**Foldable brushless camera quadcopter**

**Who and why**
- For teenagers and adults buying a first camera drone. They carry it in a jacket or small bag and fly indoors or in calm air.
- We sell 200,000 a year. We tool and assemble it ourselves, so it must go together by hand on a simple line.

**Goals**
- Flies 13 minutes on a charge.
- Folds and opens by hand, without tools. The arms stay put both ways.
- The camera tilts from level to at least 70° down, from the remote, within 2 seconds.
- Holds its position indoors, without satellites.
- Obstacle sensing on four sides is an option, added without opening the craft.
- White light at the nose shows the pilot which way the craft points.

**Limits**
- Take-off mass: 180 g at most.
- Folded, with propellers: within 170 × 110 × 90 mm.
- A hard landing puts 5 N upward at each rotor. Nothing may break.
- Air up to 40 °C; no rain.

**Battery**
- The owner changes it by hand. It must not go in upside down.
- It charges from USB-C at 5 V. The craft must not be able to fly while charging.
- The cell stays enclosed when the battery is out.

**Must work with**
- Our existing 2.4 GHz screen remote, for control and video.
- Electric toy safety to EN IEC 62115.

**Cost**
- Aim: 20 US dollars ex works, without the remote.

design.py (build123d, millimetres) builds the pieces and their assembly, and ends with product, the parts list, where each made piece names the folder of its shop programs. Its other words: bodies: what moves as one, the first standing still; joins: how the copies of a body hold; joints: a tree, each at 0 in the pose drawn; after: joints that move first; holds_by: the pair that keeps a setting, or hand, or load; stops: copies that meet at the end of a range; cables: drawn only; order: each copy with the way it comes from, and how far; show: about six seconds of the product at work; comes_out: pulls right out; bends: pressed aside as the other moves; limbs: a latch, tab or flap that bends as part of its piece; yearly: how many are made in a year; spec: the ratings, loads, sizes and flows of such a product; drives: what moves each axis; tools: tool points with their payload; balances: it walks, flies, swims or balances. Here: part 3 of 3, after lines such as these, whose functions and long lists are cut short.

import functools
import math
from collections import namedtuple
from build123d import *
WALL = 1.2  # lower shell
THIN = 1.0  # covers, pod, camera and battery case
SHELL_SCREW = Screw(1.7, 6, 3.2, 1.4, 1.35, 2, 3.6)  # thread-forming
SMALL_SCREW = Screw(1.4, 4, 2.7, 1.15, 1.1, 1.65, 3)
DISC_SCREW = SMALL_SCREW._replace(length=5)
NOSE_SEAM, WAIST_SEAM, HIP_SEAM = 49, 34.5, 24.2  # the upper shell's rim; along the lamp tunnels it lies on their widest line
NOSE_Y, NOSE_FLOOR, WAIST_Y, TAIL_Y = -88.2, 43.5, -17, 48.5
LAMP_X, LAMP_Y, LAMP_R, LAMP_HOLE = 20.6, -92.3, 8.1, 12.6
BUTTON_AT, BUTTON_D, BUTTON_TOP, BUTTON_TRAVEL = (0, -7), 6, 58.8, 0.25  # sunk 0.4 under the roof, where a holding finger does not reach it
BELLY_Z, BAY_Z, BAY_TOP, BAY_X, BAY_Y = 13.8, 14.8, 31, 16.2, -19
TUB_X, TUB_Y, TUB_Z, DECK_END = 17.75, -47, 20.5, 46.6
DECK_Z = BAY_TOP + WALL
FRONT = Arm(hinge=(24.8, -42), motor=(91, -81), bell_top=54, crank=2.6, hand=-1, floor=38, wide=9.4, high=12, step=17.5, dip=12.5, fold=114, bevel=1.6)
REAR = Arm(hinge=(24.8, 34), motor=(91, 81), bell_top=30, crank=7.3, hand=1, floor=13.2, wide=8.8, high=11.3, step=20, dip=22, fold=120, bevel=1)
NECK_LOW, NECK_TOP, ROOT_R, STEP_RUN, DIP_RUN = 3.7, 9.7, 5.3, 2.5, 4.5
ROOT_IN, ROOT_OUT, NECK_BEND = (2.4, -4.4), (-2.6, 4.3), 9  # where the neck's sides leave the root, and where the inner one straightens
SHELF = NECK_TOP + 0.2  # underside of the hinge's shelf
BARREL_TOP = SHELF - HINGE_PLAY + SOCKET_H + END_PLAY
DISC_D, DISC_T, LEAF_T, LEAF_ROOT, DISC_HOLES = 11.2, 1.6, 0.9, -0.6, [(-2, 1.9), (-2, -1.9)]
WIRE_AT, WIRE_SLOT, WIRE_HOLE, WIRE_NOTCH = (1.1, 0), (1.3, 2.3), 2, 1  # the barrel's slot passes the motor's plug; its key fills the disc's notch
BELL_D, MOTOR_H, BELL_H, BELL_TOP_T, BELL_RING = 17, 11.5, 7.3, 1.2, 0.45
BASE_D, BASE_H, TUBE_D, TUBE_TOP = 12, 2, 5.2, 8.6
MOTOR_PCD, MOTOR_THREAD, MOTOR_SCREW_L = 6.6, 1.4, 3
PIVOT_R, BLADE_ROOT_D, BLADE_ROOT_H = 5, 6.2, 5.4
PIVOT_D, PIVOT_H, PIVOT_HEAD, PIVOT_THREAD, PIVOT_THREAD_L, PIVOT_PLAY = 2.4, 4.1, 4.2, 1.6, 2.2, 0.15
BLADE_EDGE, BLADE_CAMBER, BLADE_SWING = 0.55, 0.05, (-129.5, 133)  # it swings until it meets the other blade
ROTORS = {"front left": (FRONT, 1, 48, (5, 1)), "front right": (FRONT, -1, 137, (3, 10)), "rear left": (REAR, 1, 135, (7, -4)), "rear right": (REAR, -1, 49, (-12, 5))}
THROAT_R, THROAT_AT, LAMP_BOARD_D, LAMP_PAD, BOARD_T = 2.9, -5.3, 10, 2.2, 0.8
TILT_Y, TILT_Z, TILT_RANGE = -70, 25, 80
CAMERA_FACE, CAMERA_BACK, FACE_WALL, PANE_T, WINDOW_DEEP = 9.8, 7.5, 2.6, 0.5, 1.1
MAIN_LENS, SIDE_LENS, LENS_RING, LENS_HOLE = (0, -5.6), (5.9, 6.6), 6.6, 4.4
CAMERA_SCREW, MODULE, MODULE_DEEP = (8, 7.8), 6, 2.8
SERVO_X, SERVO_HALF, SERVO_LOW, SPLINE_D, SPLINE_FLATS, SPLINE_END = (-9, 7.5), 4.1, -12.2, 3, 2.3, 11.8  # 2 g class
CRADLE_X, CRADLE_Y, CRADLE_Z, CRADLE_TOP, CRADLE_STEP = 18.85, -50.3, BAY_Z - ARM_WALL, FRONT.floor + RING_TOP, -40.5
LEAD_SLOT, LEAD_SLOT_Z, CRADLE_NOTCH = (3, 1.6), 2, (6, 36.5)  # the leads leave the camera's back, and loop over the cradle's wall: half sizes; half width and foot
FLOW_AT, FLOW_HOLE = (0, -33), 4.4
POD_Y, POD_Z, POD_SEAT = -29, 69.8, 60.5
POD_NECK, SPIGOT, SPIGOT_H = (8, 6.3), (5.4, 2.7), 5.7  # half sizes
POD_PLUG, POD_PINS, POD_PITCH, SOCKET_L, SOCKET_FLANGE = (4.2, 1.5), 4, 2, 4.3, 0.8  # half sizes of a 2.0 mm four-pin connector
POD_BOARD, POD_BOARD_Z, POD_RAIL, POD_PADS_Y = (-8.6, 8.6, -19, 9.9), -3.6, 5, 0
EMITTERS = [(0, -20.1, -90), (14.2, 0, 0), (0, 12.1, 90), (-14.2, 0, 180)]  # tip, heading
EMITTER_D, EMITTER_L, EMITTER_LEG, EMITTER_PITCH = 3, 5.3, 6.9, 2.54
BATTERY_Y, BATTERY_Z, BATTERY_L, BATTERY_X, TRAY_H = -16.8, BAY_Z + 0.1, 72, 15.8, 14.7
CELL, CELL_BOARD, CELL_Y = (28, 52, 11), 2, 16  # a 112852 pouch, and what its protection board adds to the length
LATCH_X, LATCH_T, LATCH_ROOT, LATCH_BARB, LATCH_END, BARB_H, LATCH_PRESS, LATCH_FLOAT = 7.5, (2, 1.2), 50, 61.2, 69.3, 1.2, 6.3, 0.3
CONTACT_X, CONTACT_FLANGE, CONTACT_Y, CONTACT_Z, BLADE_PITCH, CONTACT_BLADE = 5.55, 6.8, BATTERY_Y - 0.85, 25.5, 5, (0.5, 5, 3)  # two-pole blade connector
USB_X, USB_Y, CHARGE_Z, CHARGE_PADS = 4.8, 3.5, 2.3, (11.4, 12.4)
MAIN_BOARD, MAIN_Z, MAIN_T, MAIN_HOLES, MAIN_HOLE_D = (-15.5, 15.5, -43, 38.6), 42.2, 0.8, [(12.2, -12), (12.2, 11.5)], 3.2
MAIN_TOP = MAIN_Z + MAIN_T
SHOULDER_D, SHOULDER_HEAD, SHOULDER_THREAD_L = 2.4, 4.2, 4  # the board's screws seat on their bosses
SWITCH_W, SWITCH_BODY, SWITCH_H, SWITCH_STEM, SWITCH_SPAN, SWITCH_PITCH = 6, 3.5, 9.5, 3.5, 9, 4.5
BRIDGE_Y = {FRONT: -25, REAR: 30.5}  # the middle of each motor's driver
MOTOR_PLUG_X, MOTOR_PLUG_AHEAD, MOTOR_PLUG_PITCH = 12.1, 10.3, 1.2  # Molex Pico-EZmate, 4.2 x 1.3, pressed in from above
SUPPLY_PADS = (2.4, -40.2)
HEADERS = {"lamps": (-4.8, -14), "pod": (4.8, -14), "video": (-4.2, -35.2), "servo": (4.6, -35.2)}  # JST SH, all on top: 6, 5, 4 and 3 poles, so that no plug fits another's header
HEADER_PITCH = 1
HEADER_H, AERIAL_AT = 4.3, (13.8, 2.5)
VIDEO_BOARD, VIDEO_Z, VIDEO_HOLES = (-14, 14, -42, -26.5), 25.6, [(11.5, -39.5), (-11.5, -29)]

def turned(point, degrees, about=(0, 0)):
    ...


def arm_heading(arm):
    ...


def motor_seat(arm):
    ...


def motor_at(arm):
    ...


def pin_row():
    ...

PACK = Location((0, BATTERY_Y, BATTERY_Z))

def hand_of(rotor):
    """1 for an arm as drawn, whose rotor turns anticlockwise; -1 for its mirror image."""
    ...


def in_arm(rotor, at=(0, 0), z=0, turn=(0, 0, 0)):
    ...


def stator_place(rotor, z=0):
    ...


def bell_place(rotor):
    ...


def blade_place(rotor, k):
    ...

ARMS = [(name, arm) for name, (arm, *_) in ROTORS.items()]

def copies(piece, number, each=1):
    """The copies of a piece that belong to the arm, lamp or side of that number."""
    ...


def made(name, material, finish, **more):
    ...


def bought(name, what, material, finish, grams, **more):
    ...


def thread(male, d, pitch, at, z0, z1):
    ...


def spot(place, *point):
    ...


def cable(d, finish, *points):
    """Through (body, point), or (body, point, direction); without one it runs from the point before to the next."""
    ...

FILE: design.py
def motor_lead(rotor, k, finish):
    """From the windings along the channel, up through the barrel, and with slack to its plug on the main board."""
    arm, side = ROTORS[rotor][:2]
    (span, crank), seat, (x, y) = motor_at(arm), motor_seat(arm), arm.hinge
    beside, level, disc_top = crank + 0.8 * k, 6.5, arm.floor + BARREL_TOP + DISC_T
    way = [(span - 5.4, beside, seat + 3.2), (span - 8, beside, seat + 1.5), (span - 12, beside, level - 1), (arm.step + 4, beside, level), (NECK_BEND + 2, beside - 0.5, level),
           (5, beside / 2, level), *((*turned((0.45, 0), 120 * k, WIRE_AT), z) for z in (NECK_TOP, BARREL_TOP + DISC_T))]
    pin, mouth = MOTOR_PLUG_X + k * MOTOR_PLUG_PITCH, BRIDGE_Y[arm] - MOTOR_PLUG_AHEAD - 2.4
    if arm is FRONT:
        inside = [(x - 3, y + 0.8 * k, disc_top + 3.4), (x - 9, y - 2.5 + 0.8 * k, disc_top + 2), (pin, mouth - 5, MAIN_TOP + 4.5)]
    else:
        inside = [(x - 2.5, y + 0.9 * k, disc_top + 2.4), (TUB_X + 0.6, y - 1 + k, DECK_Z + 0.9), (BAY_X + 0.3, y - 7 + k, DECK_Z + 5), (BAY_X + 0.4, mouth + k, MAIN_TOP + 1),
                  (pin + 2.2, mouth - 4 - 0.6 * k, MAIN_TOP + 4.6), (pin, mouth - 2.6, MAIN_TOP + 2)]
    rise = [(0, 0, 1)]
    return cable(0.7, finish, *((f"{rotor} arm", spot(in_arm(rotor, p[:2], p[2])), *rise * (p[2] >= NECK_TOP)) for p in way),
                 *(("frame", (side * p[0], *p[1:])) for p in inside), ("frame", (side * pin, mouth, MAIN_TOP + 0.8), (0, 1, 0)))


def header(name, dx=0):
    x, y = HEADERS[name]
    return "frame", (x + dx, y, MAIN_TOP + HEADER_H - 0.2), (0, 0, -1)


def round_board(name, dx):
    """Up before the main board's front edge, and over to a header."""
    x, y = HEADERS[name]
    return [("frame", (x + dx, MAIN_BOARD[2] - 1.4, MAIN_Z), (0, 0, 1)), ("frame", (x + dx, y - 5, MAIN_TOP + HEADER_H + 4.5), (0, 1, 0)), header(name, dx)]


def lamp_lead(side, k, finish):
    x = side * LAMP_X + k * LAMP_PAD
    return cable(0.6, finish, ("frame", (x, LAMP_Y - THROAT_AT + BOARD_T, NOSE_SEAM), (0, 1, 0)), ("frame", (side * 17 + 0.5 * k, -68, NOSE_SEAM - 1)), ("frame", (side * 12 + 0.5 * k, -54, NOSE_SEAM)),
                 ("frame", (side * 9.5 + 0.4 * k, -36, NOSE_SEAM)), ("frame", (side * 6.5 - 2.5 + 0.4 * k, -22, NOSE_SEAM + 0.5)), header("lamps", (2 * side + k / 2) * HEADER_PITCH))


def camera_loop(x):
    """Out of the camera's back in a loop that rolls as it tilts, over the cradle's wall, and through the tub's window."""
    back, z = TILT_Y + CAMERA_BACK, TILT_Z + LEAD_SLOT_Z
    return [("camera", (x, back - WALL, z), (0, 1, -0.3)), ("camera", (x, back + 3, z - 2.5)), ("camera", (x, back + 6.5, z - 3.5), (0, 1, 0.3)), ("camera", (x, back + 9, z + 1), (0, 0, 1)),
            ("frame", (x, CRADLE_Y + 0.5, CRADLE_NOTCH[1] + 1.8), (0, 1, 0)), ("frame", (x, TUB_Y + 0.6, CRADLE_NOTCH[1] + 1.8), (0, 1, 0))]


FOUR_CORES = ("red rubber", "black rubber", "white rubber", "yellow rubber")
SILVER, BLACK, DARK = "#c4c6c9 paint", "black plastic", "#2b2426 plastic"
MOTOR = "brushless outrunner motor 1503, 3300 KV, 0.21 ohm, 3.7 V, 3.5 A, sensorless, shaft 1.5, leads with a keyed three-pole plug"  # wound for one cell
ROTOR_RPM = 9400
SERVO = "hobby servo 2 g, coreless motor, gears 200:1, potentiometer, 3.7 V, 0.018 N m"
SWITCH = "tactile switch 6 x 6 x 9.5, surface mount, 2.6 N"
MOTOR_FIXED = [("Motor base", 1), ("Motor bearing", 2), ("Motor stator", 1), ("Motor windings", 1)]
MOTOR_TURNING = [("Motor bell", 1), ("Motor magnets", 1), ("Motor shaft", 1)]
FROM_ABOVE, FROM_BELOW, FROM_NOSE, FROM_TAIL = ({"from": way, "travel": 60} for way in ([0, 0, 1], [0, 0, -1], [0, -1, 0], [0, 1, 0]))

# Before an arm folds, its rotor is turned across it and both blades are laid back along it. The rear arms fold first.
across = {f"{name} rotor": round(hand_of(name) * (180 + side * (arm_heading(arm) - 90) - angle)) % 360 for name, (arm, side, angle, _) in ROTORS.items()}
laid_back = {f"{name} blade {k + 1}": hand_of(name) * (way - swings[k]) for name, (*_, swings) in ROTORS.items() for k, way in enumerate((90, -90))}
parked = {name: {joint: value for joint, value in {**across, **laid_back}.items() if joint.startswith(name)} for name in ROTORS}
bodies, joints, stops, drives, arm_groups, blades = {"frame": ["Lower shell-1"]}, [], [], [], [], []
for number, (name, (arm, side, angle, swings)) in enumerate(ROTORS.items(), 1):
    piece, hand, behind = f"{name.capitalize()} arm", hand_of(name), name.replace("front", "rear")
    fixed, turning = ([c for kind, each in parts for c in copies(kind, number, each)] for parts in (MOTOR_FIXED, MOTOR_TURNING))
    pair = copies("Anticlockwise propeller blade" if hand > 0 else "Clockwise propeller blade", 1 if arm is FRONT else 2, 2)
    blades += pair
    bodies[f"{name} arm"] = [f"{piece}-1", f"{piece} cover-1", f"Hinge disc-{number}", *copies("Disc screw", number, 2), *fixed, *copies("Motor screw", number, 3)]
    bodies[f"{name} rotor"] = [*turning, *copies("Pivot screw", number, 2)]
    first = {**parked[behind], f"{behind} fold": REAR.fold} if arm is FRONT else {}
    joints += [{"name": f"{name} fold", "type": "hinge", "on": "frame", "moves": f"{name} arm", "at": spot(in_arm(name, z=SHELF)), "axis": [0, 0, -hand], "range": [0, arm.fold],
                "after": {**first, **parked[name]}, "holds_by": [f"Hinge disc-{number}", "Lower shell-1"], "lifted": True},
               {"name": f"{name} rotor", "type": "hinge", "on": f"{name} arm", "moves": f"{name} rotor", "at": spot(bell_place(name), 0, 0, MOTOR_H), "axis": [0, 0, hand]}]
    stops += [{"joint": f"{name} fold", "at": end, "between": [f"{piece}-1", "Lower shell-1"]} for end in (0, arm.fold)]
    drives.append({"joint": f"{name} rotor", "by": [f"Motor stator-{number}", f"Motor magnets-{number}"], "rated": 0.007, "peak": 0.01, "speed": ROTOR_RPM * 6})
    for k, blade in enumerate(pair):
        swing, ends = f"{name} blade {k + 1}", [end - hand * swings[k] for end in BLADE_SWING]
        bodies[swing] = [blade]
        joints.append({"name": swing, "type": "hinge", "on": f"{name} rotor", "moves": swing, "at": spot(blade_place(name, k)), "axis": [0, 0, hand], "range": ends, "holds_by": "load"})  # spin flings it out
        stops += [{"joint": swing, "at": end, "between": [blade, pair[1 - k]]} for end in ends]
    arm_groups += [{"group": f"{name} arm", "steps": [{"put": [f"{piece}-1"]}, {"put": fixed + turning, **FROM_ABOVE}, {"put": copies("Motor screw", number, 3), **FROM_BELOW}, {"put": [f"{piece} cover-1"], **FROM_BELOW}]},
                   {"put": [f"@{name} arm"], **FROM_BELOW}]

product = {
    "name": "Folding brushless camera quadcopter",
    "yearly": 200000,
    "pieces": {
        **made("Lower shell", "ABS", SILVER), **made("Upper shell", "ABS", SILVER), **made("Belly cover", "ABS", SILVER), **made("Power button", "ABS", SILVER),
        **{k: v for name in ROTORS for part in ("arm", "arm cover") for k, v in made(f"{name.capitalize()} {part}", "ABS", SILVER).items()},
        **made("Hinge disc", "acetal (POM)", "white plastic", flexible=True),  # only its thin half bends
        **made("Clockwise propeller blade", "PA6", BLACK), **made("Anticlockwise propeller blade", "PA6", BLACK),
        **made("Lamp bezel", "ABS", "chrome"), **made("Lamp lens", "PC", "clear"), **made("Lamp board", "FR4", "white"),
        **made("Camera cradle", "ABS", BLACK), **made("Left cheek", "ABS", BLACK), **made("Right cheek", "ABS", BLACK),
        **made("Camera front", "ABS", BLACK), **made("Camera back", "ABS", BLACK), **made("Camera pane", "PC", "clear"),
        **made("Pod front", "ABS", BLACK), **made("Pod back", "ABS", BLACK), **made("Pod window", "PC", DARK), **made("Receiver dome", "PC", DARK), **made("Pod board", "FR4", "green"),
        **made("Battery tray", "ABS", "#b4b6b9 plastic"), **made("Battery lid", "ABS", "#b4b6b9 plastic"), **made("Charge board", "FR4", "green"), **made("Main board", "FR4", "green"),
        **{f"{use} screw": {"bought": f"TAPPING {screw.d}x{screw.length}"} for screw, uses in ((SHELL_SCREW, "Shell Belly Cradle Camera"), (SMALL_SCREW, "Video Cheek"), (DISC_SCREW, "Disc")) for use in uses.split()},
        **bought("Motor screw", "wafer head screw M1.4 x 3, cross recess, nylon patch", "steel", "blackened steel", 0.06, threads=[thread(True, MOTOR_THREAD, 0.3, (0, 0), 0, -MOTOR_SCREW_L)]),
        **bought("Board screw", "thread-forming shoulder screw 1.7 x 4, shoulder 2.4 x 2.4, cross recess", "steel", "nickel", 0.22, threads=[thread(True, SHELL_SCREW.d, -0.6, (0, 0), 0, -SHOULDER_THREAD_L)]),
        **bought("Pivot screw", "shoulder screw M1.6, shoulder 2.4 x 4.1, cross recess, nylon patch", "steel", "nickel", 0.28, threads=[thread(True, PIVOT_THREAD, 0.35, (0, 0), 0, -PIVOT_THREAD_L)]),
        **bought("Motor base", MOTOR, "aluminium", "aluminium", 0.7, threads=[thread(False, MOTOR_THREAD, 0.3, turned((MOTOR_PCD / 2, 0), a), 0, BASE_H) for a in (0, 120, 240)]),
        **bought("Motor bearing", MOTOR, "bearing steel", "steel", 0.12), **bought("Motor stator", MOTOR, "silicon steel", "steel", 1.6), **bought("Motor windings", MOTOR, "copper", "copper", 1.3),
        **bought("Motor bell", MOTOR, "aluminium and steel", "aluminium", 1.3, threads=[thread(False, PIVOT_THREAD, 0.35, (x, 0), MOTOR_H, MOTOR_H - PIVOT_THREAD_L - 0.2) for x in (PIVOT_R, -PIVOT_R)]),
        **bought("Motor magnets", MOTOR, "neodymium", "nickel", 0.6), **bought("Motor shaft", MOTOR, "hardened steel", "steel", 0.16),
        **bought("Tilt servo case", SERVO, "PC", "#23408e plastic", 1.9), **bought("Tilt servo output", SERVO, "acetal", "white plastic", 0.1),
        **bought("Power switch body", SWITCH, "PA6", BLACK, 0.25), **bought("Power switch plunger", SWITCH, "acetal", "grey plastic", 0.08),
        **bought("Camera module", "camera module 6 x 6, 720p, on a ribbon 3 wide, 2.8 V 0.15 W", "plastic and glass", "#1c2c48 plastic", 0.3),
        **bought("Flow camera", "optical flow camera module 6 x 6, on a ribbon, 2.8 V 0.1 W", "plastic and glass", "#1c2c48 plastic", 0.3),
        **bought("Video module", "Wi-Fi video module for two cameras, 2.4 GHz, 3.7 V 1.2 W", "FR4", "#1d3f78 plastic", 2),
        **bought("Nose lamp", "status LED 3 mm, smoked, 2 V 5 mA", "epoxy", DARK, 0.1), **bought("Infrared emitter", "infrared LED 3 mm, 940 nm, 1.3 V 20 mA, leads bent", "epoxy", DARK, 0.1),
        **bought("Pod plug", "plug, 4 pins at 2.0 mm, 2 A", "PBT and brass", BLACK, 0.2), **bought("Pod socket", "flanged socket, 4 pins at 2.0 mm, 2 A", "PBT and brass", BLACK, 0.15),
        **bought("Battery plug", "blade battery connector, plug, 2 poles, 15 A", "PA6 and brass", BLACK, 0.6), **bought("Battery socket", "blade battery connector, socket, 2 poles, 15 A", "PA6 and brass", BLACK, 0.9),
        **bought("Battery cell", "lithium pouch cell 112852, 3.7 V, 1.6 Ah, 15 C, with a 20 A protection board that has its own thermistor", "cell in aluminium foil", "aluminium", 30),
        **bought("Receiver shroud", "black closed-cell foam tube 8.6 x 6.6, cut to 8", "foam", "black foam", 0.02),
        **bought("Cell pad", "foam strip 3 x 26 x 4, self-adhesive", "foam", "dark grey foam", 0.02),
        **bought("Board grommet", "silicone grommet for a 3.2 hole in 0.8 board, bore 2.2", "silicone", "#3a6ec0 rubber", 0.04), **bought("Barometer foam", "open-cell foam cap 6 x 5.6 x 3, self-adhesive", "foam", "dark grey foam", 0.01),
    },
    "bodies": {
        **bodies,
        "camera": ["Camera front-1", "Camera back-1", "Camera pane-1", "Camera module-1", "Camera screw-1", "Camera screw-2", "Tilt servo case-1"],
        "battery": ["Battery tray-1", "Battery lid-1", "Battery cell-1", *copies("Cell pad", 1, 2), "Charge board-1", "Battery socket-1"],
        "button": ["Power button-1", "Power switch plunger-1"],
    },
    "joins": [
        *[[f"Lamp {part}-{n}", f"Lamp bezel-{n}", "glue"] for part in ("lens", "board") for n in (1, 2)],
        *[[f"{name.capitalize()} arm cover-1", f"{name.capitalize()} arm-1", "weld"] for name in ROTORS],
        ["Power button-1", "Power switch plunger-1", "press"],
        ["Nose lamp-1", "Upper shell-1", "glue"], ["Pod socket-1", "Upper shell-1", "glue"], ["Battery plug-1", "Lower shell-1", "glue"],
        *[[f"Board grommet-{n}", other, how] for n in range(1, 5) for other, how in (("Main board-1", "snap"), (f"Board screw-{n}", "press"))],
        ["Power switch body-1", "Main board-1", "solder"], ["Barometer foam-1", "Main board-1", "glue"], ["Flow camera-1", "Camera cradle-1", "glue"],
        ["Camera pane-1", "Camera front-1", "glue"], ["Camera module-1", "Camera front-1", "glue"], ["Tilt servo case-1", "Camera back-1", "glue"],
        ["Pod back-1", "Pod front-1", "glue"], ["Pod window-1", "Pod front-1", "glue"], ["Receiver dome-1", "Pod front-1", "glue"], ["Pod plug-1", "Pod front-1", "glue"],
        ["Receiver shroud-1", "Pod board-1", "glue"], ["Pod front-1", "Upper shell-1", "snap"],
        *[[f"Infrared emitter-{n}", "Pod board-1", "solder"] for n in range(1, len(EMITTERS) + 1)],
        ["Battery lid-1", "Battery tray-1", "snap"], *[[pad, "Battery lid-1", "glue"] for pad in copies("Cell pad", 1, 2)], ["Charge board-1", "Battery tray-1", "glue"],
    ],
    "joints": [
        *joints,
        {"name": "camera tilt", "type": "hinge", "on": "frame", "moves": "camera", "at": [0, TILT_Y, TILT_Z], "axis": [1, 0, 0], "range": [0, TILT_RANGE]},
        {"name": "battery", "type": "slide", "on": "frame", "moves": "battery", "at": [0, BATTERY_Y, CONTACT_Z], "axis": [0, 1, 0], "range": [0, BATTERY_L], "comes_out": True,
         "after": {"battery latch": LATCH_PRESS}, "holds_by": ["battery latch", "Lower shell-1"]},
        {"name": "power switch", "type": "slide", "on": "frame", "moves": "button", "at": [*BUTTON_AT, MAIN_TOP + SWITCH_BODY], "axis": [0, 0, -1], "range": [0, BUTTON_TRAVEL], "holds_by": ["Power switch plunger-1", "Power switch body-1"]},
    ],
    "stops": [
        *stops,
        {"joint": "battery", "at": 0, "between": ["Battery socket-1", "Battery plug-1"]},
        {"joint": "power switch", "at": BUTTON_TRAVEL, "between": ["Power switch plunger-1", "Power switch body-1"]},
    ],
    "limbs": [{"name": "battery latch", "of": "Battery lid-1", "box": [[-LATCH_X - 0.5, LATCH_ROOT + 1, -1.5], [LATCH_X + 0.5, LATCH_END + 0.5, 4]], "at": spot(PACK, 0, LATCH_ROOT + 1, TRAY_H + THIN / 2), "axis": [-1, 0, 0], "range": [0, LATCH_PRESS]}],
    "bends": [[disc, "Lower shell-1"] for disc in copies("Hinge disc", 1, 4)],
    "drives": [*drives, {"joint": "camera tilt", "by": ["Tilt servo output-1", "Tilt servo case-1"], "rated": 0.006, "peak": 0.018, "speed": 60}],
    "tools": [{"on": "Camera module-1", "at": [0, TILT_Y - CAMERA_FACE + FACE_WALL - 1, TILT_Z + MAIN_LENS[1]], "payload_kg": 0}],
    "balances": True,
    # Rails: VBAT, 3.7 V from the cell through the blade connector and two 20 AWG leads: 5.5 A in hover, 11 A at full throttle, and 14.9 A for an instant with all four motors at their limit;
    # VAUX, 0.7 A, from VBAT through a transistor; 3.0 V, 0.15 A, from the main board's regulator. All chips work down to 2.7 V, and the craft lands itself at 3.1 V.
    # Each motor: three 28 AWG leads and a keyed plug, from its own six-transistor bridge on VBAT, which reads the back-EMF, and holds the current to 3.5 A by a 10 milliohm shunt
    # with an amplifier of gain 50. A buffer on VBAT lifts the four throttle pulses from 3.0 V to the bridges' level. No brakes or encoders.
    # The rotors reach 9400 rpm on a full cell, and 8500 at 3.7 V.
    # Tilt servo with its potentiometer: VAUX, 0.3 A, three-core ribbon from the servo header. Video module: VAUX, 0.4 A, and a serial line from the video header; each camera on its ribbon.
    # Pin 1 of each header lies to the craft's left. From there, the servo's cores are brown ground, red VAUX and orange pulse; the video module's red VAUX, black ground, white from it and yellow to it.
    # Headlights and nose lamp: 45 mA from the lamp header, behind a resettable fuse. Pod: 3.0 V, 60 mA, and a serial line from the pod header through its plug.
    # The power button goes to the controller, which stops the bridges, cuts VAUX and sleeps. Only pulling the battery parts the cell from the board.
    "cables": [
        *[motor_lead(name, k, finish) for name in ROTORS for k, finish in ((-1, "red rubber"), (0, "black rubber"), (1, "white rubber"))],
        *[cable(1.6, finish, ("frame", (side * BLADE_PITCH / 2, CONTACT_Y - 5.4, CONTACT_Z + 1), (0, -0.2, 1)), ("frame", (side * 5, -26, DECK_Z + 3)), ("frame", (side * 5, -35, DECK_Z + 1.5)),
                ("frame", (side * SUPPLY_PADS[0], SUPPLY_PADS[1], MAIN_Z), (0, 0, 1))) for side, finish in ((1, "red rubber"), (-1, "black rubber"))],
        *[lead for side, finish in ((1, "red rubber"), (-1, "black rubber")) for lead in (
            cable(1.6, finish, ("battery", spot(PACK, side * BLADE_PITCH / 2, CELL_Y + 1.5, THIN + 5.5), (0, -1, 1)), ("battery", (side * BLADE_PITCH / 2, CONTACT_Y + 8.5, CONTACT_Z), (0, -1, 0))),
            cable(0.6, finish, ("battery", spot(PACK, side * CHARGE_PADS[0], CELL_Y, THIN + 5), (0, -1, 0.2)), ("battery", spot(PACK, side * CHARGE_PADS[0], CHARGE_PADS[1], CHARGE_Z + BOARD_T), (0, 0, -1))))],
        *[lamp_lead(side, k, finish) for side in (1, -1) for k, finish in ((1, "red rubber"), (-1, "black rubber"))],
        # The leads of nose lamp and pod lie in loops, so that they are plugged with the upper shell held beside the body
        *[cable(0.6, finish, ("frame", (k * EMITTER_PITCH / 2, NOSE_Y + EMITTER_L + 2.7, NOSE_SEAM), (0, 1, 0)), ("frame", (6, -72 + 0.5 * k, NOSE_SEAM + 1)), ("frame", (-6, -66 + 0.5 * k, NOSE_SEAM + 2)),
                ("frame", (0.4 * k - 11, -50, NOSE_SEAM + 4)), ("frame", (0.4 * k - 11.5, -34, NOSE_SEAM + 2)), ("frame", (0.4 * k - 7, -19, NOSE_SEAM + 2.8)), header("lamps", k / 2 * HEADER_PITCH))
          for k, finish in ((1, "red rubber"), (-1, "black rubber"))],
        *[lead for (x, _), finish in zip(pin_row(), FOUR_CORES) for lead in (
            cable(0.6, finish, ("frame", (x, POD_Y, POD_SEAT - SPIGOT_H - SOCKET_L), (0, 0, -1)), ("frame", (x / 2, POD_Y + 4, NOSE_SEAM - 2)), ("frame", (x / 3 - 1, POD_Y + 14, NOSE_SEAM + 5)),
                  ("frame", (x / 3 - 7, POD_Y + 24, NOSE_SEAM + 2)), ("frame", (0, POD_Y + 36 - x / 3, NOSE_SEAM + 1), (1, 0, 0)), ("frame", (7 - x / 3, POD_Y + 24, NOSE_SEAM + 2)), header("pod", (0.5 - x / POD_PITCH) * HEADER_PITCH)),
            cable(0.6, finish, ("frame", (x, POD_Y, POD_SEAT + WALL + THIN), (0, 0, 1)), ("frame", (x, POD_Y + POD_PADS_Y, POD_Z + POD_BOARD_Z), (0, 0, 1))),
            cable(0.6, finish, ("frame", (VIDEO_BOARD[0] + 3 - x / POD_PITCH, VIDEO_BOARD[2] + 6, VIDEO_Z + 3.6), (0, 0, 1)), *round_board("video", -x / POD_PITCH)))],
        *[cable(0.45, finish, ("camera", (x, TILT_Y + SERVO_HALF, TILT_Z + LEAD_SLOT_Z), (0, 1, 0)), *camera_loop(x), *round_board("servo", 2 * x - 3.6))
          for x, finish in ((1.3, "orange rubber"), (1.8, "red rubber"), (2.3, "brown rubber"))],
        cable(0.3, "#c8872b plastic", ("camera", (-1, TILT_Y - SERVO_HALF - 1.2, TILT_Z + MAIN_LENS[1] + MODULE / 2), (0, 0, 1)), ("camera", (-1, TILT_Y - SERVO_HALF - 1, TILT_Z + SERVO_HALF), (0, 0.3, 1)),
              ("camera", (-1, TILT_Y, TILT_Z + SERVO_HALF + 2)), ("camera", (-1, TILT_Y + SERVO_HALF + 0.7, TILT_Z + SERVO_HALF + 0.2), (0, 0.3, -1)), *camera_loop(-1),
              ("frame", (-1, TUB_Y + 2.5, VIDEO_Z + 5), (0, 0, -1)), ("frame", (-1, VIDEO_BOARD[2] + 0.5, VIDEO_Z + 1.4), (0, 1, 0))),
        cable(0.3, "#c8872b plastic", ("frame", (*FLOW_AT, BAY_Z + MODULE_DEEP), (0, -1, 0.4)), ("frame", (4, TUB_Y + 6, TUB_Z - 2.2)), ("frame", (5, TUB_Y + 3, TUB_Z), (0, 0, 1)), ("frame", (5, VIDEO_BOARD[2] + 0.5, VIDEO_Z + 1.4), (0, 1, 0))),
        cable(0.6, "white rubber", ("frame", (*AERIAL_AT, MAIN_TOP), (0, 0, 1)), ("frame", (AERIAL_AT[0], 9, 51), (0, 1, 0)), ("frame", (AERIAL_AT[0], 30, 50))),  # the radio's aerial
        cable(0.6, "white rubber", ("frame", (VIDEO_BOARD[1] - 2, VIDEO_BOARD[3] - 2, VIDEO_Z + BOARD_T), (0, 0, 1)), ("frame", (VIDEO_BOARD[1] - 5, BAY_Y, DECK_Z + 2.5), (0, 1, 0)), ("frame", (9, 10, DECK_Z + 1))),  # the video aerial
    ],
    # Each motor's plug goes through its arm before the cover is welded on. Both ribbons are latched into the video module from above before the main board covers it.
    # The battery plug comes soldered to the main board on its two leads; every other lead is plugged into the board's top before the upper shell goes on.
    "order": [
        {"put": ["Lower shell-1"]},
        *arm_groups,
        {"put": copies("Hinge disc", 1, 4), **FROM_ABOVE}, {"put": copies("Disc screw", 1, 8), **FROM_ABOVE},
        {"group": "camera", "steps": [{"put": ["Camera front-1"]}, {"put": ["Camera pane-1"], **FROM_NOSE}, {"put": ["Camera module-1"], **FROM_TAIL}, {"put": ["Tilt servo case-1", "Tilt servo output-1"], **FROM_TAIL},
                                      {"put": ["Camera back-1"], **FROM_TAIL}, {"put": copies("Camera screw", 1, 2), **FROM_TAIL}]},
        {"group": "cradle", "steps": [{"put": ["Camera cradle-1"]}, {"put": ["Flow camera-1"], **FROM_ABOVE}, {"put": ["@camera"], **FROM_NOSE},
                                      *[{"put": [copy], "from": [side, 0, 0], "travel": 30} for side, part, n in ((1, "Left", 1), (-1, "Right", 2)) for copy in (f"{part} cheek-1", f"Cheek screw-{n}")]]},
        {"put": ["@cradle"], **FROM_BELOW}, {"put": copies("Cradle screw", 1, 4), **FROM_BELOW},
        {"put": ["Video module-1"], **FROM_ABOVE}, {"put": copies("Video screw", 1, 2), **FROM_ABOVE},
        {"group": "main board", "steps": [{"put": ["Main board-1"]}, {"put": ["Power switch body-1", "Power switch plunger-1"], **FROM_ABOVE},
                                          {"put": ["Power button-1", "Barometer foam-1", *copies("Board grommet", 1, 4)], **FROM_ABOVE}]},
        {"put": ["Battery plug-1"], **FROM_ABOVE}, {"put": ["@main board"], **FROM_ABOVE}, {"put": copies("Board screw", 1, 4), **FROM_ABOVE},
        *[step for n in (1, 2) for step in ({"group": f"headlight {n}", "steps": [{"put": [f"Lamp bezel-{n}"]}, {"put": [f"Lamp lens-{n}"], **FROM_NOSE}, {"put": [f"Lamp board-{n}"], **FROM_TAIL}]},
                                            {"put": [f"@headlight {n}"], **FROM_ABOVE})],
        {"group": "top", "steps": [{"put": ["Upper shell-1"]}, {"put": ["Pod socket-1"], **FROM_ABOVE}, {"put": ["Nose lamp-1"], "path": [[0, 6, 0], [0, 0, -40]]}]},
        {"put": ["@top"], **FROM_ABOVE}, {"put": copies("Shell screw", 1, 4), **FROM_BELOW},
        {"put": ["Belly cover-1"], **FROM_BELOW}, {"put": copies("Belly screw", 1, 4), **FROM_BELOW},
        {"put": blades, **FROM_ABOVE}, {"put": copies("Pivot screw", 1, 8), **FROM_ABOVE},
        {"group": "pod board", "steps": [{"put": ["Pod board-1"]}, {"put": [*copies("Infrared emitter", 1, 4), "Receiver shroud-1"], **FROM_ABOVE}, {"put": ["Receiver dome-1"], **FROM_ABOVE}]},
        {"group": "pod", "steps": [{"put": ["Pod front-1"]}, {"put": ["Pod window-1"], **FROM_NOSE}, {"put": ["@pod board"], **FROM_TAIL}, {"put": ["Pod plug-1"], **FROM_TAIL}, {"put": ["Pod back-1"], **FROM_TAIL}]},
        {"put": ["@pod"], **FROM_ABOVE},
        {"group": "battery", "steps": [{"put": ["Battery tray-1"]}, {"put": ["Charge board-1", "Battery cell-1"], **FROM_ABOVE}, {"put": ["Battery socket-1", *copies("Cell pad", 1, 2)], **FROM_ABOVE}, {"put": ["Battery lid-1"], **FROM_ABOVE}]},
        {"put": ["@battery"], "from": [0, 1, 0], "travel": 80},
    ],
    "show": [
        {"move": {"power switch": BUTTON_TRAVEL}, "seconds": 0.2}, {"move": {"power switch": 0}, "light": True, "seconds": 0.2},
        {"move": {**dict.fromkeys(across, 1440), "camera tilt": TILT_RANGE}, "seconds": 1.6, "steady": True},
        {"move": {**{rotor: 2160 + angle for rotor, angle in across.items()}, "camera tilt": 0}, "seconds": 1.4},
        {"move": laid_back, "seconds": 0.5},
        *[{"move": {f"{name} fold": share * arm.fold for name, arm in ARMS if arm is pair}, "seconds": 0.6} for pair, share in ((REAR, 1), (FRONT, 1), (FRONT, 0), (REAR, 0))],
        {"move": dict.fromkeys(laid_back, 0), "seconds": 0.5},
    ],
    "spec": {"grams": 140, "volts": 3.7, "watts": 22, "run_hours": 0.22, "rpm": ROTOR_RPM,
             "loads": [{"on": f"{name.capitalize()} arm-1", "newtons": 5, "way": [0, 0, 1], "at": spot(stator_place(name))} for name in ROTORS]},
}
